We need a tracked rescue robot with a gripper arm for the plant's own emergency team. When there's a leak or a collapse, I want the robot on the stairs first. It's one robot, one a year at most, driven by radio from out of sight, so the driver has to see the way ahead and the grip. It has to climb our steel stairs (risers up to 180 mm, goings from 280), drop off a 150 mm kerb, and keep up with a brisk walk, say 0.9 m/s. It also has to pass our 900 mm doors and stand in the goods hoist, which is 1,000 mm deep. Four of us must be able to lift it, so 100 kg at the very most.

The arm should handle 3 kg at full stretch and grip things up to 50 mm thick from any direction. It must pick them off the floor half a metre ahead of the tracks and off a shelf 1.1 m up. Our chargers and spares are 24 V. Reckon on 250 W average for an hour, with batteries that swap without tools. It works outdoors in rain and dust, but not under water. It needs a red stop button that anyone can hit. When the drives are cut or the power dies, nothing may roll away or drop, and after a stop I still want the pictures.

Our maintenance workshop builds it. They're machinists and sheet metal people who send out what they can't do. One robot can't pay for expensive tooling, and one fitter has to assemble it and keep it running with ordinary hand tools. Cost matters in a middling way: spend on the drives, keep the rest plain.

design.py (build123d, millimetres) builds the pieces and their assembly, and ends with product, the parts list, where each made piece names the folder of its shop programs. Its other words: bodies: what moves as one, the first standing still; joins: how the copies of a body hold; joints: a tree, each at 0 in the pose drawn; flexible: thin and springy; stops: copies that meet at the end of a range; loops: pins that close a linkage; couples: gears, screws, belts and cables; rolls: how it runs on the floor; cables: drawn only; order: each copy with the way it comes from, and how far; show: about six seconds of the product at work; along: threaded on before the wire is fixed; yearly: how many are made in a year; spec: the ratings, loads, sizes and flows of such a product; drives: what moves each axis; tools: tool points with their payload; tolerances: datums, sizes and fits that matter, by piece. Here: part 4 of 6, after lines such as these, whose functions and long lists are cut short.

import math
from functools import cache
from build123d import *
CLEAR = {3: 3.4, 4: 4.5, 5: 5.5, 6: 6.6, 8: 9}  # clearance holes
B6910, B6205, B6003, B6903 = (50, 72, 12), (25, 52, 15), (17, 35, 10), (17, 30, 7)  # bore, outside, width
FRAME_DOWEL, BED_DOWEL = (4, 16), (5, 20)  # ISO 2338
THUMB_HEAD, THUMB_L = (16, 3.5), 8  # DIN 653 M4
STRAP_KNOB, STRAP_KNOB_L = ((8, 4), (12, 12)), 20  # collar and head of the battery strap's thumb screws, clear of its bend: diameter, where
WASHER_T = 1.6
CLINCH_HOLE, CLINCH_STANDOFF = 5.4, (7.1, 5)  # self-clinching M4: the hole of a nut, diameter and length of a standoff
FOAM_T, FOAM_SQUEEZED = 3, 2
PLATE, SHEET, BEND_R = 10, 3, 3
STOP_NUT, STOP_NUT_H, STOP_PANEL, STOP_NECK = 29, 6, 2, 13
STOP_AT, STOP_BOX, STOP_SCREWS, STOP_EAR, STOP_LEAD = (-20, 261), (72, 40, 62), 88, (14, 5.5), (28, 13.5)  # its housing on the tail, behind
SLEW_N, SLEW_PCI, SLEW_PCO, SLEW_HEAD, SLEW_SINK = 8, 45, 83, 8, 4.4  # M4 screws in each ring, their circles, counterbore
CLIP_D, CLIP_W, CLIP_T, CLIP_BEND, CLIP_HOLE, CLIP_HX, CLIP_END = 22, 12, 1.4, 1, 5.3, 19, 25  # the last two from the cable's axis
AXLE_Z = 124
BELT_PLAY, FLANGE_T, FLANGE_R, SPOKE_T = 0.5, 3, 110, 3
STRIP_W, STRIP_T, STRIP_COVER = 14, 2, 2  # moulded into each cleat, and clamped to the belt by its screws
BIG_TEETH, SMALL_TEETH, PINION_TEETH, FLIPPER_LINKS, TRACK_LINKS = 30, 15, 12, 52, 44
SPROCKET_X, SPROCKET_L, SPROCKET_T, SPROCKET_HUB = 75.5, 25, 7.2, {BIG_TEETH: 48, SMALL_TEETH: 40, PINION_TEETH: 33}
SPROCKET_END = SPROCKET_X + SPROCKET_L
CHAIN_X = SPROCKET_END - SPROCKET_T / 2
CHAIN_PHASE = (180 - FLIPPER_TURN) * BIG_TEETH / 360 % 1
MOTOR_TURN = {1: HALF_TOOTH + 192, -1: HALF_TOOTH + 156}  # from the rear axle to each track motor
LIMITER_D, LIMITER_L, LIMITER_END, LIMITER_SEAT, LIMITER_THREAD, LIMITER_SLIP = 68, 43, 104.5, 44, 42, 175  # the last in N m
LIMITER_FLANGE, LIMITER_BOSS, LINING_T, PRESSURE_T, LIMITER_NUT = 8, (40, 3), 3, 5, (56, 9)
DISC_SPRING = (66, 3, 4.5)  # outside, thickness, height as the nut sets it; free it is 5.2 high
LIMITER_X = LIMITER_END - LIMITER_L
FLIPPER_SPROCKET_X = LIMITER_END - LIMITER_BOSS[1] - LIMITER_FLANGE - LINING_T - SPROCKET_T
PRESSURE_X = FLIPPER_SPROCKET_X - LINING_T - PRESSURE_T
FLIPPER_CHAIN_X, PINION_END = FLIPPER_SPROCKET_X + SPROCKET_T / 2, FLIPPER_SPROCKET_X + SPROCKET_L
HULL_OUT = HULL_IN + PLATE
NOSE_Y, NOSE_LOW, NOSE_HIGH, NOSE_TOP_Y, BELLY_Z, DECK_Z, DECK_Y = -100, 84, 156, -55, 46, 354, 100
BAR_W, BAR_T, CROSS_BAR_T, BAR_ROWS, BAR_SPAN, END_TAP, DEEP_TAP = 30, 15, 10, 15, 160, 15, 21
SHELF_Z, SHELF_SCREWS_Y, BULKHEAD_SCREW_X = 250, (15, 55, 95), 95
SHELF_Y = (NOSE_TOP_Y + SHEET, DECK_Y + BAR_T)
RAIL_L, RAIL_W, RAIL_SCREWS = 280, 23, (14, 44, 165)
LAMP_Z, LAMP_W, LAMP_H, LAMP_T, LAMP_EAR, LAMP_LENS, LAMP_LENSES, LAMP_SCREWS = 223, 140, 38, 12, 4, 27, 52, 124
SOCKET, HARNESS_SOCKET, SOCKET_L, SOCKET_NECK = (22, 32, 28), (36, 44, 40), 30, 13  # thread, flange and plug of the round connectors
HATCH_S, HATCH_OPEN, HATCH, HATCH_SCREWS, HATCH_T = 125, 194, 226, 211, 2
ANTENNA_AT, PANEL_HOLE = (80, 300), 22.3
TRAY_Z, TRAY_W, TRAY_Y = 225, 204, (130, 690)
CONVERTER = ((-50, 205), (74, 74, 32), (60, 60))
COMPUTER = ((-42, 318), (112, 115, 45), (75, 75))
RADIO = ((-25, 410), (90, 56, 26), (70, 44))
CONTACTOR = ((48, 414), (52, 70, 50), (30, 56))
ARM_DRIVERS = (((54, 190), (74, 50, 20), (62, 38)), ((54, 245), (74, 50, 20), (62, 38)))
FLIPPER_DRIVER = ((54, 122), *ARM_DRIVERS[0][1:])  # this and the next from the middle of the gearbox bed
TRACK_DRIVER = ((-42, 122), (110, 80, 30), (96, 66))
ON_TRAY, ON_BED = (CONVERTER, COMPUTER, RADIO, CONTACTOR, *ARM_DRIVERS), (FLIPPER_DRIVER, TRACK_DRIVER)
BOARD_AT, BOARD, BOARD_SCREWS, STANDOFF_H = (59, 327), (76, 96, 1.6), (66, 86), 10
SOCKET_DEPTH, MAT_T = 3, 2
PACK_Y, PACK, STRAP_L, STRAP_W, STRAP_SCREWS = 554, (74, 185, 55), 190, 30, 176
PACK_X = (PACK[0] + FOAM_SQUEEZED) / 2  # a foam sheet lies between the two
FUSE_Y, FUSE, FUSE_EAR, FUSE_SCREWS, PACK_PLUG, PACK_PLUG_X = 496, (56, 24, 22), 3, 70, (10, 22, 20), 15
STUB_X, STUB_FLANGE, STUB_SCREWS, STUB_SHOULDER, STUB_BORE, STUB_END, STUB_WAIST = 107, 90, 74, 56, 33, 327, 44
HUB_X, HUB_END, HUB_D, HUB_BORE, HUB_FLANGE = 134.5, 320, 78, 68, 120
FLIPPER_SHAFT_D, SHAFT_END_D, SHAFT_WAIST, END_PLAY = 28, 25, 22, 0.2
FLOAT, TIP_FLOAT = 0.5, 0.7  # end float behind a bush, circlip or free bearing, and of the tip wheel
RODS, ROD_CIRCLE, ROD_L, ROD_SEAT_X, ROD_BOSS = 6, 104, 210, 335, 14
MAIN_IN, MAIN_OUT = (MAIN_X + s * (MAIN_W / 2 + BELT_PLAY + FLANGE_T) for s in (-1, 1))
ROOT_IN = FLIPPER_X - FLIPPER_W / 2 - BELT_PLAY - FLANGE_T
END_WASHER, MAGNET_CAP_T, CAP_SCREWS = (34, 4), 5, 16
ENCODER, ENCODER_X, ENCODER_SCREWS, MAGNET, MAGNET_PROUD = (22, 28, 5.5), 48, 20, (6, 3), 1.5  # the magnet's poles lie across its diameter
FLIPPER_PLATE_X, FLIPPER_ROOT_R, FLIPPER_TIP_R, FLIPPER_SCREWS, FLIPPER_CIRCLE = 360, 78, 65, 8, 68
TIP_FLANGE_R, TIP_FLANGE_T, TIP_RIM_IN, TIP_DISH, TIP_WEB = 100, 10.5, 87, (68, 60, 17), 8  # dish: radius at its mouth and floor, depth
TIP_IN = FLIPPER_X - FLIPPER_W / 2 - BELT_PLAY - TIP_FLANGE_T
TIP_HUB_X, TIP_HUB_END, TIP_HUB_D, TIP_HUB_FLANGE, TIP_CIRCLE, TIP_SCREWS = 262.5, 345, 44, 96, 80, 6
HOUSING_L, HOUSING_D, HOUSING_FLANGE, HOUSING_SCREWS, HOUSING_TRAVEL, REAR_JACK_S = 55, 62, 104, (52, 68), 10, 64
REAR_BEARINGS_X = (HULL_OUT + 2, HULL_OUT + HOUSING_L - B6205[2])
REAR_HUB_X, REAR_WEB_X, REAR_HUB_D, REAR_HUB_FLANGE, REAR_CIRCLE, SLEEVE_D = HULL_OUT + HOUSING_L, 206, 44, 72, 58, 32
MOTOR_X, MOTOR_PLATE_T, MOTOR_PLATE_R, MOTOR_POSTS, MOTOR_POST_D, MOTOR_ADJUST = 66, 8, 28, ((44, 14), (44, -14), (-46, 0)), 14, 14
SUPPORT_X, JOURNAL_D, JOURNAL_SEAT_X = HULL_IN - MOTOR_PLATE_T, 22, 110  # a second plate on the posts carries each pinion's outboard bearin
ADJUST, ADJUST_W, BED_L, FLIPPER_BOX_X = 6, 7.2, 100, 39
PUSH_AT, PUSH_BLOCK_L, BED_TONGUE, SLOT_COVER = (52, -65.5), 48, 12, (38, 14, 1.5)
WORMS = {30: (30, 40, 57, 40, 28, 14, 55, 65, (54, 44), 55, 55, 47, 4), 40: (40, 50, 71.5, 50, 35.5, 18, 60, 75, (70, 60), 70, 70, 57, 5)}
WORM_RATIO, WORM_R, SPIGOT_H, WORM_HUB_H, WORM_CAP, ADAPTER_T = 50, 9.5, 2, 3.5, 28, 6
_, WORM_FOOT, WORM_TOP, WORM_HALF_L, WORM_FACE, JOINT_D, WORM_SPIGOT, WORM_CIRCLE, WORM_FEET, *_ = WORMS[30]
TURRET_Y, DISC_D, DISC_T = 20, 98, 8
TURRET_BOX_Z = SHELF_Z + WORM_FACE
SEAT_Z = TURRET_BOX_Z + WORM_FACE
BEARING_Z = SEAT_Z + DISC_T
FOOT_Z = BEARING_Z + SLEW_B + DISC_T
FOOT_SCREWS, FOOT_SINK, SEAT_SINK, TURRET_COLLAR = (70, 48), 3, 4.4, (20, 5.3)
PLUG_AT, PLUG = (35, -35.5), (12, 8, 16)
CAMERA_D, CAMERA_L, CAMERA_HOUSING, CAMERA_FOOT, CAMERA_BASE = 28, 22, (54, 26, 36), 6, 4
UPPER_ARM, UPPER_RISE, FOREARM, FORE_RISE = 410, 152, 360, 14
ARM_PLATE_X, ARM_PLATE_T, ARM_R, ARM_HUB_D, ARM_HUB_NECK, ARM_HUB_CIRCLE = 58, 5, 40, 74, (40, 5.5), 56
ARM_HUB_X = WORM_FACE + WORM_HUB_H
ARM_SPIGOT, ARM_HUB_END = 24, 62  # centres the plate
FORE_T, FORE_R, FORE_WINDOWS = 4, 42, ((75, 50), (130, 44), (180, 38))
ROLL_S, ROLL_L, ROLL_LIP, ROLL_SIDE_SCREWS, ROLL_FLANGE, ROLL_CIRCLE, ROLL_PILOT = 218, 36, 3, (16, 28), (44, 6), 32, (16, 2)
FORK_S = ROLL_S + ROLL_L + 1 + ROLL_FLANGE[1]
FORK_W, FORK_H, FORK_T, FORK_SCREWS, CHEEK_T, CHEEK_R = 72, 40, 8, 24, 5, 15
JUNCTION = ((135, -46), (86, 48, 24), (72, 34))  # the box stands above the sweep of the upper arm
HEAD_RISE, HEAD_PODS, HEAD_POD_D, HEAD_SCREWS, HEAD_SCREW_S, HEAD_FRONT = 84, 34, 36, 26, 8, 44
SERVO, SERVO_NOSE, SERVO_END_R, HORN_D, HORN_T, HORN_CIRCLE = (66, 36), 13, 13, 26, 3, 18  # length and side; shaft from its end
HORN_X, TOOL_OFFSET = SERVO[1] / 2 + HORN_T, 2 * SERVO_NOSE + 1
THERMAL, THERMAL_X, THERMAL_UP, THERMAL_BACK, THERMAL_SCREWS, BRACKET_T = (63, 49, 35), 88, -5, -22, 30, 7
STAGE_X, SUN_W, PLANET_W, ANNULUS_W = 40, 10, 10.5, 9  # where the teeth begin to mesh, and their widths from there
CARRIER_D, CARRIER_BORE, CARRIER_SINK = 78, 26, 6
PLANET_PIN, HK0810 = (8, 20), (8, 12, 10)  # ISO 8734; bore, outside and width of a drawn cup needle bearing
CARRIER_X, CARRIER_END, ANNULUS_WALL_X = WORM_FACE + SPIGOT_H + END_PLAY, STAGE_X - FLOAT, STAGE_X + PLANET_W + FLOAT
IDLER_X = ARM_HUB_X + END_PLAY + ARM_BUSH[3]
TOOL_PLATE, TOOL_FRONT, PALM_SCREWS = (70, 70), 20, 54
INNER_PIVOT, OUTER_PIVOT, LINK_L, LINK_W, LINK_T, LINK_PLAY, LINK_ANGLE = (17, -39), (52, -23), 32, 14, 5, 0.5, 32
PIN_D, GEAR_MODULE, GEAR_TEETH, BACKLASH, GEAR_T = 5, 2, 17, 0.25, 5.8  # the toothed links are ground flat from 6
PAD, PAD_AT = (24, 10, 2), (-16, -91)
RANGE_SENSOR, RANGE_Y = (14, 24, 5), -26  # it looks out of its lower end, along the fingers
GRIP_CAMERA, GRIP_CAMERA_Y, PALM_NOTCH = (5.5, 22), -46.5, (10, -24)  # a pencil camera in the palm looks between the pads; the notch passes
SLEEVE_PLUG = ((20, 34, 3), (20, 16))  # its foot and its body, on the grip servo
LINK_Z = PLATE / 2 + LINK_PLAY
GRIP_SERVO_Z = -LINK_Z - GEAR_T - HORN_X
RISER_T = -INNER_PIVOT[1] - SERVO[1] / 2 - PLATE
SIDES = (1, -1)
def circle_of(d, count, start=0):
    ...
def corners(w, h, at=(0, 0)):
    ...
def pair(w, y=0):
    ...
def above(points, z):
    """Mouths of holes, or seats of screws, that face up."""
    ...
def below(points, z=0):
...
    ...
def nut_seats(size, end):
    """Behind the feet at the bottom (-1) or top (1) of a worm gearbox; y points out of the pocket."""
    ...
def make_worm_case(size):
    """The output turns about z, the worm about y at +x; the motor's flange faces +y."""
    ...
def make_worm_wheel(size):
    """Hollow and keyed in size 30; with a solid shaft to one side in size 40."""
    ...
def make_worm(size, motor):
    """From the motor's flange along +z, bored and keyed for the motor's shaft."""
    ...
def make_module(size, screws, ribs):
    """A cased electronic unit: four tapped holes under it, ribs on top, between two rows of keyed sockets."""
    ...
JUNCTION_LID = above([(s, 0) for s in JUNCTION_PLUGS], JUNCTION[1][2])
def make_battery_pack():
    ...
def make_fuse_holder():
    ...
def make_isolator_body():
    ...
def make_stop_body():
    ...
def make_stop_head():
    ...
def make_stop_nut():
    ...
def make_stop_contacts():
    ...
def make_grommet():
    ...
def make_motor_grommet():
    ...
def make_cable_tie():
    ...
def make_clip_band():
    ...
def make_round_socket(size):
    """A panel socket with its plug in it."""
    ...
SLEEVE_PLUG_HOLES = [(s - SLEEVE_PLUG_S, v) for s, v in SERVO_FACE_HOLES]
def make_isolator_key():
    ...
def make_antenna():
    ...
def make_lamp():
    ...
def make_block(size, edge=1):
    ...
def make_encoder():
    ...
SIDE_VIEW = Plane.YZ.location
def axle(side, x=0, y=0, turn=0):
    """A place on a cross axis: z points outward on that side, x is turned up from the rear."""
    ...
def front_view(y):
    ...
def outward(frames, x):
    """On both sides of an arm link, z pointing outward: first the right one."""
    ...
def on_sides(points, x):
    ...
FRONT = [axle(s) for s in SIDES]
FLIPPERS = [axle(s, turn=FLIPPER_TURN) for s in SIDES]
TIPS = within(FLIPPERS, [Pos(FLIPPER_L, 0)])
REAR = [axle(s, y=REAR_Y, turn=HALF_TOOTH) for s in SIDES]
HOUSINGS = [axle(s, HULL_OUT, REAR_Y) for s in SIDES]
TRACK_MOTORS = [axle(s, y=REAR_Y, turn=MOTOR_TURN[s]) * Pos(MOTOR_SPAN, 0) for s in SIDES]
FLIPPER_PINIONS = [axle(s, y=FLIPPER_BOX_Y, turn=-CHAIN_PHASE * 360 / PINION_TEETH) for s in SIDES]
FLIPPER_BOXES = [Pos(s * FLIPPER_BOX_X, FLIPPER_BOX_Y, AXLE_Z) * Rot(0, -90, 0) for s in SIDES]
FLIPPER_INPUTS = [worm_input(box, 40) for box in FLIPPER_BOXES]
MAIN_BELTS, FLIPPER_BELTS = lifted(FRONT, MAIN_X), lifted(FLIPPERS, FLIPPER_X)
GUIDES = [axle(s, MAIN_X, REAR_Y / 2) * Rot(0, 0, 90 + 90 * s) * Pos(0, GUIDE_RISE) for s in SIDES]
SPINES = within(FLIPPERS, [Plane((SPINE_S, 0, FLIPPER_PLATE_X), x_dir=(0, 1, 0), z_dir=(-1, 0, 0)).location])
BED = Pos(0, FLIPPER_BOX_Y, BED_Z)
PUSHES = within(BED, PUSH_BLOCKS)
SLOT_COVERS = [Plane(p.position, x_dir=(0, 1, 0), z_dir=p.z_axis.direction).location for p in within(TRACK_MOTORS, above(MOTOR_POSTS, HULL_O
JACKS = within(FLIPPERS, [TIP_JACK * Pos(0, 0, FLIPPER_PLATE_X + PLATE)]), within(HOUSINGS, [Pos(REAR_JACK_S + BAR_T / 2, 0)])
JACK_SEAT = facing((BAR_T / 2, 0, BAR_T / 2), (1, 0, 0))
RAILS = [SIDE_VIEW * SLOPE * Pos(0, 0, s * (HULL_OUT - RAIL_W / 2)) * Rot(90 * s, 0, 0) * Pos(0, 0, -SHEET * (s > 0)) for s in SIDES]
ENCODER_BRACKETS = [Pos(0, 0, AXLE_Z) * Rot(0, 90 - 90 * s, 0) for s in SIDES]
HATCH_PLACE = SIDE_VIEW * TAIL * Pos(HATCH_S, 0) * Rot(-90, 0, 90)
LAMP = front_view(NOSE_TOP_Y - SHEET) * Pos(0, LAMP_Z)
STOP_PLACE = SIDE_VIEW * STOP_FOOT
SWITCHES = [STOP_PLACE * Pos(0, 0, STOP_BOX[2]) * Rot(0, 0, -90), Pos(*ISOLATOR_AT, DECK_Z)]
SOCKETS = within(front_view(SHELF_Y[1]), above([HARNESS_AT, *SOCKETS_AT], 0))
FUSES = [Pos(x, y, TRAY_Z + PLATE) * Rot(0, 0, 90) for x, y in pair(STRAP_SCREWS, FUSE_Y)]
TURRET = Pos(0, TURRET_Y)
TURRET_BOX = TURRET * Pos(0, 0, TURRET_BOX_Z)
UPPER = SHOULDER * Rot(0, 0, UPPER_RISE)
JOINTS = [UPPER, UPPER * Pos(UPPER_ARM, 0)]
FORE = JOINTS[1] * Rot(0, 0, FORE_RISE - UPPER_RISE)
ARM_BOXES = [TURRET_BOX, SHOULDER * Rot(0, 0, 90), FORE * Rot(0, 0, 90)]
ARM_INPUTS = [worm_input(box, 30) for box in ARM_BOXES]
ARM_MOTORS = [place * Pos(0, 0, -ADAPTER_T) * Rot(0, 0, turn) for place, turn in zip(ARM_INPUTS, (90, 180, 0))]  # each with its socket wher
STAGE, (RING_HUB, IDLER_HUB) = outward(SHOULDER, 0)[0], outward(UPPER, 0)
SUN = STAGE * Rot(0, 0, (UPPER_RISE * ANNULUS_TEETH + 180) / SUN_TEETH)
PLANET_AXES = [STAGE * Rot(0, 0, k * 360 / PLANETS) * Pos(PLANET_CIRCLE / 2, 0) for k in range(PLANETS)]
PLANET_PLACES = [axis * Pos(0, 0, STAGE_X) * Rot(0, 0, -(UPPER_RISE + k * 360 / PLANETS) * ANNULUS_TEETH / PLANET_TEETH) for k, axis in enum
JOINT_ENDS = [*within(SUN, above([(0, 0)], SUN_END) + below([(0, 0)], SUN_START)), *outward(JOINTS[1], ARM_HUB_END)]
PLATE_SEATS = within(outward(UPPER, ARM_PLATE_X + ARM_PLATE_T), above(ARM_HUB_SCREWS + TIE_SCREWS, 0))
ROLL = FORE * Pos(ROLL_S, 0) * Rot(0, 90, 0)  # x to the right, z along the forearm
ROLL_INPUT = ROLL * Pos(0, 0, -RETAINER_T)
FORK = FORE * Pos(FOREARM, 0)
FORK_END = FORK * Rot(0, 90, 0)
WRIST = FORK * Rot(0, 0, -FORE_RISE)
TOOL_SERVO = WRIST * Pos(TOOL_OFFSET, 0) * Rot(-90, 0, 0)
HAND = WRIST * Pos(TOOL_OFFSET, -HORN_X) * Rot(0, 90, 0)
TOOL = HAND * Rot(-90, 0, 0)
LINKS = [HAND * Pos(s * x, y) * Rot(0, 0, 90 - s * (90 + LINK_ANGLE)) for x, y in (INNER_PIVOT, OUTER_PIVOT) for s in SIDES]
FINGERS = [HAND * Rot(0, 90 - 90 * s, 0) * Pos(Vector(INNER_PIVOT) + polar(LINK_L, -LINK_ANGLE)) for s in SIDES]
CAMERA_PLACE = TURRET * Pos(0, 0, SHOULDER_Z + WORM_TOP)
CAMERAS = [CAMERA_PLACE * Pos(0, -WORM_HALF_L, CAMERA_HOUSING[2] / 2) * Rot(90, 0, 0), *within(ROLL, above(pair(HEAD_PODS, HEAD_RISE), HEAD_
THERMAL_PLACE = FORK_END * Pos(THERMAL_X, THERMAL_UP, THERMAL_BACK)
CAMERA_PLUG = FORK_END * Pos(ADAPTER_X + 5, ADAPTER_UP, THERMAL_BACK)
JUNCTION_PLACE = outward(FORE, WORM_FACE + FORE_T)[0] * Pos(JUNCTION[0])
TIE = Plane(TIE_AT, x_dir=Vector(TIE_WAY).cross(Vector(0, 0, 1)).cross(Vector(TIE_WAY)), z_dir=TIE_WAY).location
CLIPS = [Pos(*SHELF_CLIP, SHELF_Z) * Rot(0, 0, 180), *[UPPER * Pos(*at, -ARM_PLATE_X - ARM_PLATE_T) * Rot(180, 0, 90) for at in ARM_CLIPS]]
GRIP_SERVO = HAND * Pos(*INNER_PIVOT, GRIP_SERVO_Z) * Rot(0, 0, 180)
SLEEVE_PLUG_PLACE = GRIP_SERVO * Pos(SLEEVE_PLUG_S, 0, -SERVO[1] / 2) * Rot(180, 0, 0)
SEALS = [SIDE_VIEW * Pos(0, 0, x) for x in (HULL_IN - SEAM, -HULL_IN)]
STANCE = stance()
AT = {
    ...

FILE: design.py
    "Tail wall": [SIDE_VIEW],
    "Nose seal": SEALS,
    "Tail seal": SEALS,
    "Deck": [SIDE_VIEW],
    "Nose screw, thread lock": within(SIDE_VIEW, lifted(NOSE_SCREWS, SHEET)),
    "Floor screw, thread lock": within(SIDE_VIEW, FLOOR_SCREWS),
    "Tail screw, thread lock": within(SIDE_VIEW, lifted(TAIL_SCREWS, SHEET)),
    "Tail wall screw, thread lock": within(SIDE_VIEW, WALL_SCREWS),
    "Floor edge screw, thread lock": below(FLOOR_EDGE_SCREWS, FLOOR_Z),
    "Deck edge screw, thread lock": within(SIDE_VIEW, DECK_EDGE_SCREWS),
    "Deck screw, thread lock": within(SIDE_VIEW, DECK_SCREWS),
    "Hatch standoff": within(HATCH_PLACE, above(HATCH_PATTERN, -SHEET)),
    "Hatch gasket": [HATCH_PLACE],
    "Battery hatch": [HATCH_PLACE * Pos(0, 0, FOAM_SQUEEZED)],
    "Hatch screw": within(HATCH_PLACE, above(HATCH_PATTERN, FOAM_SQUEEZED + HATCH_T)),
    "Slope rail": RAILS,
    "Rail screw": within(SIDE_VIEW * SLOPE, [facing((s, SHEET, side * (HULL_OUT - PLATE / 2)), (0, 1, 0)) for side in SIDES for s in RAIL_SCREWS]),
    "Lamp plate": [front_view(NOSE_TOP_Y)],
    "Lamp plate screw": within(front_view(NOSE_TOP_Y), above(LAMP_PLATE_HOLES, SHEET)),
    "Lamp": [LAMP],
    "Lamp lens clear": within(LAMP, above(pair(LAMP_LENSES)[1:], LAMP_T)),
    "Lamp lens yellow": within(LAMP, above(pair(LAMP_LENSES)[:1], LAMP_T)),
    "Lamp washer": within(LAMP, above(pair(LAMP_SCREWS), LAMP_EAR)),
    "Lamp screw": within(LAMP, above(pair(LAMP_SCREWS), LAMP_EAR + 1)),
    "Lamp nut": within(LAMP, below(pair(LAMP_SCREWS), -2 * SHEET)),
    "Bulkhead": [front_view(SHELF_Y[1] + SHEET)],
    "Motor grommet": [front_view(SHELF_Y[1] + SHEET) * Pos(WORMS[30][0], TURRET_BOX_Z)],
    "Bulkhead socket": SOCKETS[1:],
    "Socket nut": lifted(SOCKETS[1:], -SHEET - 6),
    "Harness socket": [SOCKETS[0], JUNCTION_PLACE * JUNCTION_LID[0]],
    "Harness socket nut": lifted(SOCKETS[:1], -SHEET - 6),
    "Harness clip": CLIPS[::2],
    "Arm clip": CLIPS[1:2],
    "Cable tie": [TIE],
    "Clip screw, thread lock": within(CLIPS, [Pos(CLIP_HX, 0, 2 * CLIP_T + 0.2)]),
    "Bulkhead screw, thread lock": within(front_view(SHELF_Y[1] + SHEET), below(BULKHEAD_HOLES)),
    # Electrics
    "Tray": [Pos(0, 0, TRAY_Z - SHEET)],
    "Tray screw, thread lock": above(TRAY_SCREWS, TRAY_Z),
    "Converter": above([CONVERTER[0]], TRAY_Z),
    "Computer": above([COMPUTER[0]], TRAY_Z),
    "Radio": above([RADIO[0]], TRAY_Z),
    "Contactor": above([CONTACTOR[0]], TRAY_Z),
    "Arm motor driver": above([d[0] for d in ARM_DRIVERS], TRAY_Z),
    "Flipper motor driver": within(BED, above([FLIPPER_DRIVER[0]], 0)),
    "Track motor driver": within(BED, above([TRACK_DRIVER[0]], 0)),
    "Tray unit screw, thread lock": below(module_screws(ON_TRAY), TRAY_Z - SHEET),
    "Bed unit screw, thread lock": within(BED, below(module_screws(ON_BED), -PLATE)),
    "Board standoff": above(BOARD_HOLES, TRAY_Z),
    "Standoff screw": below(BOARD_HOLES, TRAY_Z - SHEET),
    "Control board": above([BOARD_AT], TRAY_Z + STANDOFF_H),
    "Board screw": above(BOARD_HOLES, TRAY_Z + STANDOFF_H + BOARD[2]),
    "Battery frame": [Pos(0, PACK_Y, TRAY_Z)],
    "Strap pad": [Pos(0, PACK_Y, TRAY_Z + PACK_H - FOAM_T)],
    "Battery mat": [Pos(0, PACK_Y, TRAY_Z)],
    "Battery pack": above(pair(2 * PACK_X, PACK_Y), TRAY_Z + MAT_T),
    "Pack spacer": [Pos(-FOAM_T / 2, PACK_Y, TRAY_Z + MAT_T + PACK[2] / 2) * Rot(0, 90, 0)],
    "Battery strap": [Pos(0, PACK_Y, TRAY_Z) * Rot(90, 0, 0)],
    "Strap nut": below(pair(STRAP_SCREWS, PACK_Y), TRAY_Z - SHEET),
    "Strap screw": above(pair(STRAP_SCREWS, PACK_Y), TRAY_Z + PLATE + SHEET),
    "Fuse holder": FUSES,
    "Battery plug": within(FUSES, [Pos(PACK_PLUG_X, 0, FUSE[2]) * Rot(0, 0, 90)]),
    "Fuse screw": above(FUSE_HOLES, TRAY_Z + PLATE + FUSE_EAR),
    "Fuse nut": below(FUSE_HOLES, TRAY_Z - SHEET),
    "Stop housing": [STOP_PLACE],
    "Stop housing screw": within(STOP_PLACE, below(pair(STOP_SCREWS), -SHEET)),
    "Stop housing nut": within(STOP_PLACE, above(pair(STOP_SCREWS), STOP_EAR[1])),
    "Emergency stop body": SWITCHES[:1],
    "Emergency stop head": SWITCHES[:1],
    "Emergency stop nut": lifted(SWITCHES[:1], STOP_PANEL - SHEET),
    "Emergency stop contacts": SWITCHES[:1],
    "Isolator body": SWITCHES[1:],
    "Isolator key": SWITCHES[1:],
    "Isolator nut": SWITCHES[1:],
    "Arm rest": above(RESTS, DECK_Z),
    "Arm rest stud": above(RESTS, DECK_Z),
    "Arm rest nut, thread lock": below(RESTS, DECK_Z - SHEET),
    "Antenna": above([ANTENNA_AT], DECK_Z),
    "Antenna nut, thread lock": below([ANTENNA_AT], DECK_Z - SHEET),
    # Front axles
    "Stub axle": FRONT,
    "Stub screw": on_sides([(y, AXLE_Z + z) for y, z in circle_of(STUB_SCREWS, 6)], HULL_OUT),
    "Bush": within(FRONT, below([(0, 0)], STUB_X) + above([(0, 0)], STUB_END)),
    "Front bearing inner": within(FRONT, [Pos(0, 0, HUB_X), Pos(0, 0, HUB_END - B6910[2])]),
    "Front bearing outer": within(FRONT, [Pos(0, 0, HUB_X), Pos(0, 0, HUB_END - B6910[2])]),
    "Front hub": FRONT,
    "Axle circlip": lifted(FRONT, HUB_END + FLOAT - 0.05),
    "Tie rod, thread lock": within(FRONT, above(circle_of(ROD_CIRCLE, RODS), HUB_X + ROD_L + 0.5)),
    "Front wheel": lifted(FRONT, MAIN_IN),
    "Wheel spacer": lifted(FRONT, MAIN_OUT),
    "Flipper wheel": lifted(FRONT, ROOT_IN),
    "Flange ring": lifted(FRONT, ROOT_IN),
    "Ring screw": within(FRONT, below(RING_HOLES, ROOT_IN)),
    "Rod washer": within(FRONT, above(circle_of(ROD_CIRCLE, RODS), ROD_SEAT_X)),
    "Rod nut": within(FRONT, above(circle_of(ROD_CIRCLE, RODS), ROD_SEAT_X + WASHER_T)),
    # Flipper drives
    "Flipper shaft": FLIPPERS,
    "Flipper sprocket key": within(FLIPPERS, [Pos(0, 0, FLIPPER_KEYS_X[0]) * Rot(0, 0, turn) for turn in (0, 180)]),
    "Flipper sprocket": lifted(FLIPPERS, FLIPPER_SPROCKET_X),
    "Limiter hub": FLIPPERS,
    "Limiter lining": within(FLIPPERS, [Pos(0, 0, FLIPPER_SPROCKET_X + SPROCKET_T), Pos(0, 0, FLIPPER_SPROCKET_X - LINING_T)]),
    "Limiter pressure ring": lifted(FLIPPERS, PRESSURE_X),
    "Limiter disc spring": lifted(FLIPPERS, PRESSURE_X - DISC_SPRING[2]),
    "Limiter nut": lifted(FLIPPERS, PRESSURE_X - DISC_SPRING[2] - LIMITER_NUT[1]),
    "Magnet cap": lifted(FLIPPERS, LIMITER_X - MAGNET_CAP_T),
    "Encoder magnet": lifted(FLIPPERS, LIMITER_X - MAGNET_CAP_T - MAGNET_PROUD),
    "Cap screw, thread lock": within(FLIPPERS, below(CAP_HOLES, LIMITER_X - MAGNET_CAP_T)),
    "Encoder bracket": ENCODER_BRACKETS,
    "Bracket screw, thread lock": within(ENCODER_BRACKETS, BRACKET_FOOT),
    "Flipper encoder": lifted(FRONT, ENCODER_X),
    "Encoder screw": within(ENCODER_BRACKETS, BRACKET_LEG),
    "Flipper gearbox": FLIPPER_BOXES,
    "Flipper gearbox cap": within(FLIPPER_BOXES, [facing((WORMS[40][0], -WORMS[40][3] - 1.5, 0), (0, -1, 0))]),
    "Flipper worm wheel": lifted(FLIPPER_PINIONS, FLIPPER_BOX_X),
    "Flipper worm": FLIPPER_INPUTS,
    "Gearbox washer": within(BED, below(BED_SLOTS, -PLATE)),
    "Gearbox screw": within(BED, below(BED_SLOTS, -PLATE - WASHER_T)),
    "Gearbox nut, thread lock": within(FLIPPER_BOXES, nut_seats(40, -1)),
    "Push block": PUSHES,
    "Push block screw": within(PUSHES, above(JACK_HOLES, BAR_T)),
    "Push screw, thread lock": within(PUSHES, [facing((PUSH_AT[1] + WORMS[40][3] + 30, 0, BAR_T / 2), (1, 0, 0))]),
    "Flipper motor": lifted(FLIPPER_INPUTS, -ADAPTER_T),
    "Flipper motor shaft": lifted(FLIPPER_INPUTS, -ADAPTER_T),
    "Flipper motor adapter": lifted(FLIPPER_INPUTS, -ADAPTER_T),
    "Flipper motor screw": within(FLIPPER_INPUTS, above(motor_holes(56), 0)),
    "Flipper adapter screw": within(FLIPPER_INPUTS, below(corners(WORMS[40][11], WORMS[40][11]), -ADAPTER_T)),
    "Flipper pinion": within(FLIPPER_PINIONS, below([(0, 0)], PINION_END)),  # its teeth next to the gearbox
    "Pinion washer": lifted(FLIPPER_PINIONS, PINION_END),
    "Pinion screw, thread lock": lifted(FLIPPER_PINIONS, PINION_END + 2),
    "Flipper chain": [axle(1, s * FLIPPER_CHAIN_X) for s in SIDES],
    # Rear axles and track drives
    "Rear housing": HOUSINGS,
    "Housing screw": within(HOUSINGS, above(corners(*HOUSING_SCREWS), BAR_T + WASHER_T)),
    "Housing washer": within(HOUSINGS, above(corners(*HOUSING_SCREWS), BAR_T)),
    "Rear bearing inner": within(REAR, [Pos(0, 0, x) for x in REAR_BEARINGS_X]),
    "Rear bearing outer": within(REAR, [Pos(0, 0, x) for x in REAR_BEARINGS_X]),
    "Rear shaft": REAR,
    "Shaft sleeve": lifted(REAR, SPROCKET_END),
    "Rear sprocket key": lifted(REAR, SPROCKET_KEY[1]),
    "Rear sprocket": lifted(REAR, SPROCKET_X),
    "Rear hub key": lifted(REAR, REAR_KEY[1]),
    "Rear hub": REAR,
    "Rear end washer": within(REAR, below([(0, 0)], SPROCKET_X) + above([(0, 0)], REAR_END)),
    "Rear end screw, thread lock": within(REAR, lifted(below([(0, 0)], SPROCKET_X) + above([(0, 0)], REAR_END), END_WASHER[1])),
    "Rear wheel": lifted(REAR, MAIN_IN),
    "Rear flange ring": lifted(REAR, MAIN_OUT - FLANGE_T),
    "Rear ring screw": within(REAR, above(RING_HOLES, MAIN_OUT)),
    "Rear wheel washer": within(REAR, above(circle_of(REAR_CIRCLE, 6, 30), REAR_END)),
    "Rear wheel screw, thread lock": within(REAR, above(circle_of(REAR_CIRCLE, 6, 30), REAR_END + WASHER_T)),
    "Rear jack block": JACKS[1],
    "Rear block screw": within(JACKS[1], above(JACK_HOLES, BAR_T)),
    "Rear jack screw, thread lock": within(JACKS[1], [JACK_SEAT]),
    "Track motor": lifted(TRACK_MOTORS, MOTOR_X),
    "Track motor shaft": lifted(TRACK_MOTORS, MOTOR_X),
    "Track motor plate": lifted(TRACK_MOTORS, MOTOR_X),
    "Track motor screw": within(TRACK_MOTORS, above(motor_holes(62), MOTOR_X + MOTOR_PLATE_T)),
    "Track pinion": lifted(TRACK_MOTORS, SPROCKET_X),
    "Pinion journal": TRACK_MOTORS,
    "Track pinion screw, thread lock": lifted(TRACK_MOTORS, JOURNAL_SEAT_X),
    "Pinion bearing inner": lifted(TRACK_MOTORS, SUPPORT_X),
    "Pinion bearing outer": lifted(TRACK_MOTORS, SUPPORT_X),
    "Pinion support": lifted(TRACK_MOTORS, SUPPORT_X),
    "Motor post": within(TRACK_MOTORS, above(MOTOR_POSTS, MOTOR_X + MOTOR_PLATE_T)),
    "Slot cover": SLOT_COVERS,
    "Motor post screw": lifted(SLOT_COVERS, SLOT_COVER[2]),
    "Track chain": [axle(s, CHAIN_X, REAR_Y, MOTOR_TURN[s]) for s in SIDES],
    # Main tracks
    "Guide post": on_sides(POSTS, 0),
    "Guide rail": GUIDES,
    "Guide washer": on_sides(POSTS, POST_END),
    "Guide screw": on_sides(POSTS, POST_END + 4),
    "Main belt": MAIN_BELTS,
    "Main cleat": within(MAIN_BELTS, cleat_places(MAIN_TRACK)),
    "Main cleat strip": within(MAIN_BELTS, cleat_places(MAIN_TRACK)),
    "Main cleat screw, thread lock": within(MAIN_BELTS, lifted(belt_inserts(MAIN_TRACK), STRIP_T)),
    # Flippers
    "Flipper hub key": within(FLIPPERS, [Pos(0, 0, FLIPPER_KEYS_X[1]) * Rot(0, 0, turn) for turn in (0, 180)]),
    "Flipper hub": FLIPPERS,
    "Flipper end washer": lifted(FLIPPERS, FLIPPER_END),
    "Flipper end screw, thread lock": lifted(FLIPPERS, FLIPPER_END + END_WASHER[1]),
    "Flipper plate": lifted(FLIPPERS, FLIPPER_PLATE_X),
    "Flipper plate screw": within(FLIPPERS, above(circle_of(FLIPPER_CIRCLE, FLIPPER_SCREWS, 22.5), FLIPPER_PLATE_X + PLATE)),
    "Flipper spine": SPINES,

    "Spine screw, thread lock": within(SPINES, on_top(0, SPINE_HOLES, SHEET)),
    "Roller axle": within(FLIPPERS, above(ROLLERS, 0)),
    "Roller": within(FLIPPERS, above(ROLLERS, ROLLER_X)),
    "Roller washer": within(FLIPPERS, below(ROLLERS, ROLLER_X - 0.3)),
    "Roller screw, thread lock": within(FLIPPERS, below(ROLLERS, ROLLER_X - 0.3 - WASHER_T)),
    "Roller axle screw, thread lock": within(FLIPPERS, above(ROLLERS, FLIPPER_PLATE_X + PLATE)),
    "Tip axle": TIPS,
    "Tip bearing inner": within(TIPS, [Pos(0, 0, TIP_HUB_X), Pos(0, 0, TIP_HUB_END - B6003[2])]),
    "Tip bearing outer": within(TIPS, [Pos(0, 0, TIP_HUB_X), Pos(0, 0, TIP_HUB_END - B6003[2])]),
    "Tip hub": TIPS,
    "Tip wheel": lifted(TIPS, TIP_IN),
    "Tip wheel screw, thread lock": within(TIPS, below(circle_of(TIP_CIRCLE, TIP_SCREWS), TIP_IN + TIP_DISH[2])),
    "Tip washer": within(TIPS, below([(0, 0)], TIP_HUB_X - TIP_FLOAT)),
    "Tip screw, thread lock": within(TIPS, below([(0, 0)], TIP_HUB_X - TIP_FLOAT - 2)),
    "Slide block": lifted(TIPS, FLIPPER_PLATE_X + PLATE),
    "Tip axle screw": lifted(TIPS, FLIPPER_PLATE_X + PLATE + BAR_T),
    "Tip jack block": JACKS[0],
    "Tip block screw": within(JACKS[0], above(JACK_HOLES, BAR_T)),
    "Tip jack screw, thread lock": within(JACKS[0], [JACK_SEAT]),
    "Flipper belt": FLIPPER_BELTS,
    "Flipper cleat": within(FLIPPER_BELTS, cleat_places(FLIPPER_TRACK)),
    "Flipper cleat strip": within(FLIPPER_BELTS, cleat_places(FLIPPER_TRACK)),
    "Flipper cleat screw, thread lock": within(FLIPPER_BELTS, lifted(belt_inserts(FLIPPER_TRACK), STRIP_T)),
    # Worm drives of turret, shoulder and elbow
    "Arm gearbox": ARM_BOXES,
    "Arm gearbox cap": within(ARM_BOXES, [facing((WORMS[30][0], -WORM_HALF_L - 1.5, 0), (0, -1, 0))]),
    "Arm worm wheel": [TURRET_BOX, SUN, JOINTS[1]],
    "Arm worm": ARM_INPUTS,
    "Arm motor": ARM_MOTORS[::2],
    "Arm motor shaft": lifted(ARM_INPUTS[::2], -ADAPTER_T),
    "Shoulder motor": ARM_MOTORS[1:2],
    "Shoulder motor shaft": lifted(ARM_INPUTS[1:2], -ADAPTER_T),
    "Arm motor adapter": lifted(ARM_INPUTS + [ROLL_INPUT], -ADAPTER_T),
    "Arm motor screw": within(ARM_INPUTS + [ROLL_INPUT], above(motor_holes(42), 0)),
    "Arm adapter screw": within(ARM_INPUTS, below(corners(WORMS[30][11], WORMS[30][11]), -ADAPTER_T)),
    "Gearbox key": [TURRET_BOX, SUN, JOINTS[1]],
    # Turret
    "Shelf screw": within(TURRET, below(circle_of(WORM_CIRCLE, 4, 45), SHELF_Z - PLATE)),
    "Turret shaft": [TURRET_BOX],
    "Turret key": [TURRET_BOX * Pos(0, 0, TURRET_KEYS[1][1])],
    "Turret washer": within(TURRET_BOX, below([(0, 0)], -ARM_HUB_X)),
    "Turret end screw, thread lock": within(TURRET_BOX, below([(0, 0)], -ARM_HUB_X - 1.5)),
    "Bearing seat": [TURRET * Pos(0, 0, SEAT_Z)],
    "Seat screw": within(TURRET, above(circle_of(WORM_CIRCLE, 4, 45), BEARING_Z - SEAT_SINK)),
    "Turret bearing outer": [TURRET * Pos(0, 0, BEARING_Z) * Rot(0, 0, 22.5)],
    "Turret bearing inner": [TURRET * Pos(0, 0, BEARING_Z) * Rot(0, 0, 22.5)],
    "Outer ring screw": within(TURRET, above(circle_of(SLEW_PCO, SLEW_N, 22.5), FOOT_Z - DISC_T - SLEW_SINK)),
    "Turret flange": [TURRET * Pos(0, 0, FOOT_Z - DISC_T)],
    "Inner ring screw": within(TURRET, above(circle_of(SLEW_PCI, SLEW_N, 22.5), FOOT_Z)),
    "Shoulder foot": [TURRET * Pos(0, 0, FOOT_Z)],
    "Foot gearbox screw": within(TURRET, below(corners(*WORM_FEET[::-1]), FOOT_Z)),
    "Foot nut, thread lock": within(ARM_BOXES[1], nut_seats(30, -1)),
    "Foot screw": within(TURRET, above(corners(*FOOT_SCREWS), FOOT_Z + DISC_T - FOOT_SINK)),
    "Shoulder plug": within(TURRET, above([PLUG_AT], FOOT_Z + DISC_T)),
    "Camera housing": [CAMERA_PLACE],
    "Camera housing washer": within(CAMERA_PLACE, above(CAMERA_FEET, CAMERA_FOOT)),
    "Camera housing screw": within(CAMERA_PLACE, above(CAMERA_FEET, CAMERA_FOOT + WASHER_T)),
    "Camera housing nut, thread lock": within(ARM_BOXES[1], nut_seats(30, 1)[:2]),
    "Camera": CAMERAS,
    "Camera lens": CAMERAS,
    "Camera lamp": within(CAMERAS, above(circle_of(CAMERA_D - 8, 8), 0)),
    # Planetary stage of the shoulder
    "Sun shaft": [SUN],
    "Planet carrier": [STAGE],
    "Carrier screw, thread lock": within(STAGE, above(circle_of(WORM_CIRCLE, 4, 45), CARRIER_END - CARRIER_SINK)),
    "Planet pin": lifted(PLANET_AXES, CARRIER_X),
    "Planet": PLANET_PLACES,
    "Planet bearing cup": lifted(PLANET_PLACES, (PLANET_W - HK0810[2]) / 2),
    "Planet bearing needles": lifted(PLANET_PLACES, (PLANET_W - HK0810[2]) / 2),
    "Ring hub": [RING_HUB],
    "Ring hub screw, thread lock": PLATE_SEATS[:6],
    "Idler core": [IDLER_HUB],
    "Shoulder bush": [*outward(UPPER, ARM_HUB_END), *within(IDLER_HUB, below([(0, 0)], IDLER_X))],
    # Upper arm
    "Joint shaft": JOINTS[1:],
    "Hub key": within(JOINTS[1], [Pos(0, 0, middle) for _, middle in JOINT_KEYS[1:]]),
    "Drive hub": outward(JOINTS[1], 0)[:1],
    "Hub core": outward(JOINTS[1], 0)[1:],
    "Plastic hub": outward(JOINTS, 0)[1::2],
    "Joint washer": JOINT_ENDS,
    "Joint end screw, thread lock": lifted(JOINT_ENDS, 1.5),
    "Upper arm plate": within(UPPER, [Pos(0, 0, -ARM_PLATE_X - ARM_PLATE_T), Pos(0, 0, ARM_PLATE_X)]),
    "Tie bar": [UPPER * Pos(UPPER_ARM / 2, 0) * Rot(0, 0, 90)],
    "Arm plate screw": PLATE_SEATS[6:],
    # Forearm
    "Forearm plate with ear": outward(FORE, WORM_FACE)[:1],
    "Forearm plate": outward(FORE, WORM_FACE)[1:],
    "Forearm root screw, thread lock": within(outward(FORE, WORM_FACE + FORE_T), above(circle_of(WORM_CIRCLE, 4, 45), 0)),
    "Junction box": [JUNCTION_PLACE],
    "Junction screw": within(JUNCTION_PLACE, below(corners(*JUNCTION[2]), -FORE_T)),
    "Sleeve socket": [JUNCTION_PLACE * JUNCTION_LID[1]],
    "Roll housing screw": within(outward(FORE, WORM_FACE + FORE_T), above(ROLL_SCREWS, 0)),
    "Roll housing": [ROLL],
    "Roll bearing inner": [ROLL, ROLL * Pos(0, 0, ROLL_L - ROLL_LIP - B6003[2])],
    "Roll bearing outer": [ROLL, ROLL * Pos(0, 0, ROLL_L - ROLL_LIP - B6003[2])],
    "Bearing spacer": [ROLL * Pos(0, 0, B6003[2])],
    "Roll shaft": [ROLL],
    "Roll circlip": [ROLL * Pos(0, 0, -1.05 - END_PLAY)],
    "Roll retainer": [ROLL_INPUT],
    "Roll adapter screw": within(ROLL_INPUT, below(corners(WORMS[30][11], WORMS[30][11]), -ADAPTER_T)),
    "Roll motor": [ROLL_INPUT * Pos(0, 0, -ADAPTER_T) * Rot(0, 0, 90)],
    "Roll motor shaft": [ROLL_INPUT * Pos(0, 0, -ADAPTER_T)],
    "Sensor head": [ROLL],
    "Sensor head screw": within(ROLL, [facing((x, WORM_FACE + CAMERA_BASE, HEAD_SCREW_S), (0, 1, 0)) for x, _ in pair(HEAD_SCREWS)]),
    # Wrist
    "Fork base": [ROLL * Pos(0, 0, FORK_S - ROLL_S)],
    "Fork base screw": within(ROLL, above(circle_of(ROLL_CIRCLE, 4, 45), FORK_S - ROLL_S + FORK_T)),
    "Fork cheek": outward(FORK, FORK_W / 2),
    "Cheek screw": within(outward(FORK, CHEEK_OUT), above(CHEEK_SCREWS, 0)),
    "Horn spacer": outward(FORK, HORN_X)[:1],
    "Idler spacer": outward(FORK, HORN_X)[1:],
    "Pitch horn screw, thread lock": within(outward(FORK, CHEEK_OUT), above(HORN_HOLES, 0)),
    "Pitch servo": [WRIST * Rot(0, 0, 180)],
    "Pitch servo horn": [FORK],
    "Servo": [TOOL_SERVO, GRIP_SERVO],
    "Servo horn": [TOOL_SERVO, LINKS[0] * Pos(0, 0, GRIP_SERVO_Z)],
    "Wrist plate": outward(WRIST, SERVO[1] / 2),
    "Wrist screw, thread lock": within(outward(WRIST, SERVO[1] / 2 + SHEET - 1), above(WRIST_SCREWS, 0)),
    "Thermal camera bracket": [FORK_END],
    "Thermal bracket screw": within(FORK_END, BRACKET_HOLES),
    "Thermal camera": [THERMAL_PLACE],
    "Thermal window": [THERMAL_PLACE * Pos(THERMAL[0] / 2 - 17, THERMAL[1] / 2 - 16, THERMAL[2] - 3)],
    "Thermal camera screw": within(FORK_END, below(THERMAL_HOLES, THERMAL_BACK - BRACKET_T)),
    "Camera plug": [CAMERA_PLUG],
    # Gripper
    "Tool plate": [TOOL],
    "Tool horn screw, thread lock": within(TOOL, below(HORN_HOLES, -PLATE)),
    "Servo riser": [TOOL * Pos(0, 0, -PLATE - RISER_T)],
    "Riser screw": within(TOOL, above(RISER_HOLES, 0)),
    "Palm": [HAND],
    "Palm screw": within(TOOL, above(pair(PALM_SCREWS), 0)),
    "Range sensor": [HAND * Pos(0, RANGE_Y, PLATE / 2)],
    "Grip camera": [HAND * facing((0, GRIP_CAMERA_Y, 0), (0, -1, 0))],
    "Sleeve plug": [SLEEVE_PLUG_PLACE],
    "Sleeve plug screw, thread lock": within(SLEEVE_PLUG_PLACE, above(SLEEVE_PLUG_HOLES, SLEEVE_PLUG[0][2])),
    "Drive link": lifted(LINKS[:1], -LINK_Z - GEAR_T),
    "Drive link screw, thread lock": within(LINKS[0], above(HORN_HOLES, -LINK_Z)),
    "Toothed link": lifted(LINKS[1:2], -LINK_Z - GEAR_T),
    "Rear link": lifted(LINKS[2:], -LINK_Z - LINK_T),
    "Front link": lifted(LINKS, LINK_Z),
    "Link pin, thread lock": within(LINKS, above([(0, 0), (LINK_L, 0)], -LINK_Z)),
    "Finger": FINGERS,
    "Finger pad": within(FINGERS, [Pos(PAD_AT) * Rot(0, -90, 90)]),
}

if __name__ == "__main__":
    assembly = Compound(children=[
        *[STANCE * at * make_side_plate(1) for at in AT["Side plate right"]],  # Side plate right
        *[STANCE * at * make_side_plate(-1) for at in AT["Side plate left"]],  # Side plate left
        *[STANCE * at * make_cross_bar() for at in AT["Cross bar"]],  # Cross bar
        *[STANCE * at * make_top_bar() for at in AT["Top bar"]],  # Top bar
        *[STANCE * at * make_shelf() for at in AT["Turret shelf"]],  # Turret shelf
        *[STANCE * at * make_gearbox_bed() for at in AT["Gearbox bed"]],  # Gearbox bed
        *[STANCE * at * make_screw(7380, 5, 20) for at in AT["Frame screw"]],  # Frame screw
        *[STANCE * at * make_dowel(FRAME_DOWEL) for at in AT["Frame dowel"]],  # Frame dowel
        *[STANCE * at * make_screw(7380, 5, 20) for at in AT["Bed screw, thread lock"]],  # Bed screw, thread lock
        *[STANCE * at * make_dowel(BED_DOWEL) for at in AT["Bed dowel"]],  # Bed dowel
        *[STANCE * at * make_nose() for at in AT["Nose"]],  # Nose
        *[STANCE * at * make_front_guard() for at in AT["Front guard"]],  # Front guard
        *[STANCE * at * make_clinch_nut() for at in AT["Guard nut"]],  # Guard nut
        *[STANCE * at * make_screw(7380, 4, 16) for at in AT["Guard screw"]],  # Guard screw
        *[STANCE * at * make_grommet() for at in AT["Grommet"]],  # Grommet
        *[STANCE * at * make_floor() for at in AT["Floor"]],  # Floor
        *[STANCE * at * make_tail_wall() for at in AT["Tail wall"]],  # Tail wall
        *[STANCE * at * make_seal(NOSE_SEAL_FOLDS) for at in AT["Nose seal"]],  # Nose seal
        *[STANCE * at * make_seal(TAIL_FOLDS) for at in AT["Tail seal"]],  # Tail seal
        *[STANCE * at * make_deck() for at in AT["Deck"]],  # Deck
        *[STANCE * at * make_screw(7380, 5, 16) for at in AT["Nose screw, thread lock"]],  # Nose screw, thread lock
        *[STANCE * at * make_screw(7380, 5, 12) for at in AT["Floor screw, thread lock"]],  # Floor screw, thread lock
        *[STANCE * at * make_screw(7380, 5, 16) for at in AT["Tail screw, thread lock"]],  # Tail screw, thread lock
        *[STANCE * at * make_screw(7380, 5, 12) for at in AT["Tail wall screw, thread lock"]],  # Tail wall screw, thread lock
        *[STANCE * at * make_screw(7380, 4, 12) for at in AT["Floor edge screw, thread lock"]],  # Floor edge screw, thread lock
        *[STANCE * at * make_screw(7380, 4, 10) for at in AT["Deck edge screw, thread lock"]],  # Deck edge screw, thread lock
        *[STANCE * at * make_screw(7380, 5, 12) for at in AT["Deck screw, thread lock"]],  # Deck screw, thread lock
        *[STANCE * at * make_washer(CLINCH_STANDOFF[0], 4, CLINCH_STANDOFF[1]) for at in AT["Hatch standoff"]],  # Hatch standoff
        *[STANCE * at * make_hatch_gasket() for at in AT["Hatch gasket"]],  # Hatch gasket
        *[STANCE * at * make_hatch() for at in AT["Battery hatch"]],  # Battery hatch
        *[STANCE * at * make_thumb_screw((THUMB_HEAD,), THUMB_L) for at in AT["Hatch screw"]],  # Hatch screw
        *[STANCE * at * make_slope_rail() for at in AT["Slope rail"]],  # Slope rail
        *[STANCE * at * make_screw(7380, 4, 12) for at in AT["Rail screw"]],  # Rail screw
        *[STANCE * at * make_lamp_plate() for at in AT["Lamp plate"]],  # Lamp plate
        *[STANCE * at * make_screw(7380, 4, 16) for at in AT["Lamp plate screw"]],  # Lamp plate screw
        *[STANCE * at * make_lamp() for at in AT["Lamp"]],  # Lamp
        *[STANCE * at * make_pin(LAMP_LENS, 4) for at in AT["Lamp lens clear"]],  # Lamp lens clear
        *[STANCE * at * make_pin(LAMP_LENS, 4) for at in AT["Lamp lens yellow"]],  # Lamp lens yellow
        *[STANCE * at * make_washer(12, 4.3, 1) for at in AT["Lamp washer"]],  # Lamp washer
        *[STANCE * at * make_screw(7380, 4, 16) for at in AT["Lamp screw"]],  # Lamp screw
        *[STANCE * at * make_lock_nut(4) for at in AT["Lamp nut"]],  # Lamp nut
        *[STANCE * at * make_bulkhead() for at in AT["Bulkhead"]],  # Bulkhead
        *[STANCE * at * make_motor_grommet() for at in AT["Motor grommet"]],  # Motor grommet
        *[STANCE * at * make_round_socket(SOCKET) for at in AT["Bulkhead socket"]],  # Bulkhead socket
        *[STANCE * at * make_washer(29, 22, 6) for at in AT["Socket nut"]],  # Socket nut
        *[STANCE * at * make_round_socket(HARNESS_SOCKET) for at in AT["Harness socket"]],  # Harness socket
        *[STANCE * at * make_washer(HARNESS_SOCKET[1], HARNESS_SOCKET[0], 6) for at in AT["Harness socket nut"]],  # Harness socket nut
        *[STANCE * at * make_clip_band() for at in AT["Harness clip"]],  # Harness clip
        *[STANCE * at * make_clip_band() for at in AT["Arm clip"]],  # Arm clip
        *[STANCE * at * make_cable_tie() for at in AT["Cable tie"]],  # Cable tie
        *[STANCE * at * make_screw(7380, 5, 8) for at in AT["Clip screw, thread lock"]],  # Clip screw, thread lock
        *[STANCE * at * make_screw(7380, 4, 10) for at in AT["Bulkhead screw, thread lock"]],  # Bulkhead screw, thread lock
        *[STANCE * at * make_tray() for at in AT["Tray"]],  # Tray
        *[STANCE * at * make_screw(7380, 5, 12) for at in AT["Tray screw, thread lock"]],  # Tray screw, thread lock
        *[STANCE * at * make_module(*CONVERTER[1:], 9) for at in AT["Converter"]],  # Converter
        *[STANCE * at * make_module(*COMPUTER[1:], 12) for at in AT["Computer"]],  # Computer
        *[STANCE * at * make_module(*RADIO[1:], 0) for at in AT["Radio"]],  # Radio
        *[STANCE * at * make_module(*CONTACTOR[1:], 0) for at in AT["Contactor"]],  # Contactor
        *[STANCE * at * make_module(*ARM_DRIVERS[0][1:], 8) for at in AT["Arm motor driver"]],  # Arm motor driver
        *[STANCE * at * make_module(*FLIPPER_DRIVER[1:], 8) for at in AT["Flipper motor driver"]],  # Flipper motor driver
        *[STANCE * at * make_module(*TRACK_DRIVER[1:], 12) for at in AT["Track motor driver"]],  # Track motor driver
        *[STANCE * at * make_screw(7380, 4, 8) for at in AT["Tray unit screw, thread lock"]],  # Tray unit screw, thread lock
        *[STANCE * at * make_screw(4762, 4, 14) for at in AT["Bed unit screw, thread lock"]],  # Bed unit screw, thread lock
        *[STANCE * at * make_standoff() for at in AT["Board standoff"]],  # Board standoff
        *[STANCE * at * make_screw(7380, 3, 8) for at in AT["Standoff screw"]],  # Standoff screw
        *[STANCE * at * make_control_board() for at in AT["Control board"]],  # Control board
        *[STANCE * at * make_screw(7380, 3, 6) for at in AT["Board screw"]],  # Board screw
        *[STANCE * at * make_battery_frame() for at in AT["Battery frame"]],  # Battery frame
        *[STANCE * at * make_battery_mat(STRAP_W, FOAM_T) for at in AT["Strap pad"]],  # Strap pad
        *[STANCE * at * make_battery_mat(PACK[1], MAT_T) for at in AT["Battery mat"]],  # Battery mat
        *[STANCE * at * make_battery_pack() for at in AT["Battery pack"]],  # Battery pack
        *[STANCE * at * make_battery_mat(PACK[1], FOAM_T, PACK[2]) for at in AT["Pack spacer"]],  # Pack spacer
        *[STANCE * at * make_battery_strap() for at in AT["Battery strap"]],  # Battery strap
        *[STANCE * at * make_clinch_nut() for at in AT["Strap nut"]],  # Strap nut
        *[STANCE * at * make_thumb_screw(STRAP_KNOB, STRAP_KNOB_L) for at in AT["Strap screw"]],  # Strap screw
        *[STANCE * at * make_fuse_holder() for at in AT["Fuse holder"]],  # Fuse holder
        *[STANCE * at * make_block(PACK_PLUG, 2) for at in AT["Battery plug"]],  # Battery plug
        *[STANCE * at * make_screw(4762, 4, 20) for at in AT["Fuse screw"]],  # Fuse screw
        *[STANCE * at * make_clinch_nut() for at in AT["Fuse nut"]],  # Fuse nut
        *[STANCE * at * make_stop_housing() for at in AT["Stop housing"]],  # Stop housing
        *[STANCE * at * make_screw(10642, 4, 16) for at in AT["Stop housing screw"]],  # Stop housing screw
        *[STANCE * at * make_lock_nut(4) for at in AT["Stop housing nut"]],  # Stop housing nut
        *[STANCE * at * make_stop_body() for at in AT["Emergency stop body"]],  # Emergency stop body
        *[STANCE * at * make_stop_head() for at in AT["Emergency stop head"]],  # Emergency stop head
        *[STANCE * at * make_stop_nut() for at in AT["Emergency stop nut"]],  # Emergency stop nut
        *[STANCE * at * make_stop_contacts() for at in AT["Emergency stop contacts"]],  # Emergency stop contacts
        *[STANCE * at * make_isolator_body() for at in AT["Isolator body"]],  # Isolator body
        *[STANCE * at * make_isolator_key() for at in AT["Isolator key"]],  # Isolator key
        *[STANCE * at * make_washer(29, 22, 6) for at in AT["Isolator nut"]],  # Isolator nut
        *[STANCE * at * make_arm_rest() for at in AT["Arm rest"]],  # Arm rest
        *[STANCE * at * make_rest_stud() for at in AT["Arm rest stud"]],  # Arm rest stud
        *[STANCE * at * make_nut(8) for at in AT["Arm rest nut, thread lock"]],  # Arm rest nut, thread lock
        *[STANCE * at * make_antenna() for at in AT["Antenna"]],  # Antenna
        *[STANCE * at * make_thin_nut() for at in AT["Antenna nut, thread lock"]],  # Antenna nut, thread lock
        *[STANCE * at * make_stub_axle() for at in AT["Stub axle"]],  # Stub axle
        *[STANCE * at * make_screw(7380, 6, 16) for at in AT["Stub screw"]],  # Stub screw
        *[STANCE * at * make_bush() for at in AT["Bush"]],  # Bush
        *[STANCE * at * make_bearing_ring(B6910, False) for at in AT["Front bearing inner"]],  # Front bearing inner
        *[STANCE * at * make_bearing_ring(B6910, True) for at in AT["Front bearing outer"]],  # Front bearing outer
        *[STANCE * at * make_front_hub() for at in AT["Front hub"]],  # Front hub
        *[STANCE * at * make_circlip(B6910[0]) for at in AT["Axle circlip"]],  # Axle circlip
        *[STANCE * at * make_pin(6, ROD_L) for at in AT["Tie rod, thread lock"]],  # Tie rod, thread lock
        *[STANCE * at * make_front_wheel() for at in AT["Front wheel"]],  # Front wheel
        *[STANCE * at * make_wheel_spacer() for at in AT["Wheel spacer"]],  # Wheel spacer
        *[STANCE * at * make_flipper_wheel() for at in AT["Flipper wheel"]],  # Flipper wheel
        *[STANCE * at * make_flange_ring() for at in AT["Flange ring"]],  # Flange ring
        *[STANCE * at * make_tapping_screw() for at in AT["Ring screw"]],  # Ring screw
        *[STANCE * at * make_washer(12, 6.4, WASHER_T) for at in AT["Rod washer"]],  # Rod washer
        *[STANCE * at * make_lock_nut(6) for at in AT["Rod nut"]],  # Rod nut
        *[STANCE * at * make_flipper_shaft() for at in AT["Flipper shaft"]],  # Flipper shaft
        *[STANCE * at * make_key(SHAFT_END_D, FLIPPER_KEY) for at in AT["Flipper sprocket key"]],  # Flipper sprocket key
        *[STANCE * at * make_flipper_sprocket() for at in AT["Flipper sprocket"]],  # Flipper sprocket
        *[STANCE * at * make_limiter_hub() for at in AT["Limiter hub"]],  # Limiter hub
        *[STANCE * at * make_washer(LIMITER_D, LIMITER_SEAT + 0.2, LINING_T) for at in AT["Limiter lining"]],  # Limiter lining
        *[STANCE * at * make_sleeve(LIMITER_D, LIMITER_SEAT + 0.1, PRESSURE_T) for at in AT["Limiter pressure ring"]],  # Limiter pressure ring
        *[STANCE * at * make_disc_spring() for at in AT["Limiter disc spring"]],  # Limiter disc spring
        *[STANCE * at * make_limiter_nut() for at in AT["Limiter nut"]],  # Limiter nut
        *[STANCE * at * make_magnet_cap() for at in AT["Magnet cap"]],  # Magnet cap
        *[STANCE * at * make_magnet() for at in AT["Encoder magnet"]],  # Encoder magnet
        *[STANCE * at * make_screw(7380, 4, 16) for at in AT["Cap screw, thread lock"]],  # Cap screw, thread lock
        *[STANCE * at * make_encoder_bracket() for at in AT["Encoder bracket"]],  # Encoder bracket
        *[STANCE * at * make_screw(7380, 5, 12) for at in AT["Bracket screw, thread lock"]],  # Bracket screw, thread lock
        *[STANCE * at * make_encoder() for at in AT["Flipper encoder"]],  # Flipper encoder
        *[STANCE * at * make_screw(7380, 3, 8) for at in AT["Encoder screw"]],  # Encoder screw
        *[STANCE * at * make_worm_case(40) for at in AT["Flipper gearbox"]],  # Flipper gearbox
        *[STANCE * at * make_pin(WORM_CAP, 4.5) for at in AT["Flipper gearbox cap"]],  # Flipper gearbox cap
        *[STANCE * at * make_worm_wheel(40) for at in AT["Flipper worm wheel"]],  # Flipper worm wheel
        *[STANCE * at * make_worm(40, 56) for at in AT["Flipper worm"]],  # Flipper worm
        *[STANCE * at * make_washer(12, 6.4, WASHER_T) for at in AT["Gearbox washer"]],  # Gearbox washer
        *[STANCE * at * make_screw(4762, 6, 25) for at in AT["Gearbox screw"]],  # Gearbox screw
        *[STANCE * at * make_nut(6) for at in AT["Gearbox nut, thread lock"]],  # Gearbox nut, thread lock
        *[STANCE * at * make_jack_block(6, PUSH_BLOCK_L) for at in AT["Push block"]],  # Push block
        *[STANCE * at * make_screw(7380, 5, 25) for at in AT["Push block screw"]],  # Push block screw
        *[STANCE * at * make_screw(4762, 6, 30) for at in AT["Push screw, thread lock"]],  # Push screw, thread lock
        *[STANCE * at * make_gear_motor(56) for at in AT["Flipper motor"]],  # Flipper motor
        *[STANCE * at * make_motor_shaft(56) for at in AT["Flipper motor shaft"]],  # Flipper motor shaft
        *[STANCE * at * make_motor_adapter(40, 56) for at in AT["Flipper motor adapter"]],  # Flipper motor adapter
        *[STANCE * at * make_screw(10642, 5, 12) for at in AT["Flipper motor screw"]],  # Flipper motor screw
        *[STANCE * at * make_screw(4762, 5, 12) for at in AT["Flipper adapter screw"]],  # Flipper adapter screw

        *[STANCE * at * make_sprocket(PINION_TEETH, 18) for at in AT["Flipper pinion"]],  # Flipper pinion
        *[STANCE * at * make_washer(24, 6.4, 2) for at in AT["Pinion washer"]],  # Pinion washer
        *[STANCE * at * make_screw(7380, 6, 12) for at in AT["Pinion screw, thread lock"]],  # Pinion screw, thread lock
        *[STANCE * at * make_chain(FLIPPER_CHAIN, CHAIN_PHASE) for at in AT["Flipper chain"]],  # Flipper chain
        *[STANCE * at * make_rear_housing() for at in AT["Rear housing"]],  # Rear housing
        *[STANCE * at * make_screw(4762, 6, 25) for at in AT["Housing screw"]],  # Housing screw
        *[STANCE * at * make_washer(12, 6.4, WASHER_T) for at in AT["Housing washer"]],  # Housing washer
        *[STANCE * at * make_bearing_ring(B6205, False) for at in AT["Rear bearing inner"]],  # Rear bearing inner
        *[STANCE * at * make_bearing_ring(B6205, True) for at in AT["Rear bearing outer"]],  # Rear bearing outer
        *[STANCE * at * make_rear_shaft() for at in AT["Rear shaft"]],  # Rear shaft
        *[STANCE * at * make_sleeve(SLEEVE_D, SHAFT_END_D + 0.1, REAR_BEARINGS_X[0] - SPROCKET_END) for at in AT["Shaft sleeve"]],  # Shaft sleeve
        *[STANCE * at * make_key(SHAFT_END_D, SPROCKET_KEY[0]) for at in AT["Rear sprocket key"]],  # Rear sprocket key
        *[STANCE * at * make_sprocket(BIG_TEETH, SHAFT_END_D) for at in AT["Rear sprocket"]],  # Rear sprocket
        *[STANCE * at * make_key(SHAFT_END_D, REAR_KEY[0]) for at in AT["Rear hub key"]],  # Rear hub key
        *[STANCE * at * make_rear_hub() for at in AT["Rear hub"]],  # Rear hub
        *[STANCE * at * make_end_washer() for at in AT["Rear end washer"]],  # Rear end washer
        *[STANCE * at * make_screw(7380, 8, 20) for at in AT["Rear end screw, thread lock"]],  # Rear end screw, thread lock
        *[STANCE * at * make_rear_wheel() for at in AT["Rear wheel"]],  # Rear wheel
        *[STANCE * at * make_flange_ring() for at in AT["Rear flange ring"]],  # Rear flange ring
        *[STANCE * at * make_tapping_screw() for at in AT["Rear ring screw"]],  # Rear ring screw
        *[STANCE * at * make_washer(12, 6.4, WASHER_T) for at in AT["Rear wheel washer"]],  # Rear wheel washer
        *[STANCE * at * make_screw(4762, 6, 20) for at in AT["Rear wheel screw, thread lock"]],  # Rear wheel screw, thread lock
        *[STANCE * at * make_jack_block(CLEAR[6]) for at in AT["Rear jack block"]],  # Rear jack block
        *[STANCE * at * make_screw(7380, 5, 25) for at in AT["Rear block screw"]],  # Rear block screw
        *[STANCE * at * make_screw(4762, 6, 40) for at in AT["Rear jack screw, thread lock"]],  # Rear jack screw, thread lock
        *[STANCE * at * make_gear_motor(62) for at in AT["Track motor"]],  # Track motor
        *[STANCE * at * make_motor_shaft(62) for at in AT["Track motor shaft"]],  # Track motor shaft
        *[STANCE * at * make_track_motor_plate() for at in AT["Track motor plate"]],  # Track motor plate
        *[STANCE * at * make_screw(7380, 5, 16) for at in AT["Track motor screw"]],  # Track motor screw
        *[STANCE * at * make_sprocket(SMALL_TEETH, 14) for at in AT["Track pinion"]],  # Track pinion
        *[STANCE * at * make_screw(7380, 5, 16) for at in AT["Track pinion screw, thread lock"]],  # Track pinion screw, thread lock
        *[STANCE * at * make_pinion_journal() for at in AT["Pinion journal"]],  # Pinion journal
        *[STANCE * at * make_bearing_ring(B6903, False) for at in AT["Pinion bearing inner"]],  # Pinion bearing inner
        *[STANCE * at * make_bearing_ring(B6903, True) for at in AT["Pinion bearing outer"]],  # Pinion bearing outer
        *[STANCE * at * make_pinion_support() for at in AT["Pinion support"]],  # Pinion support
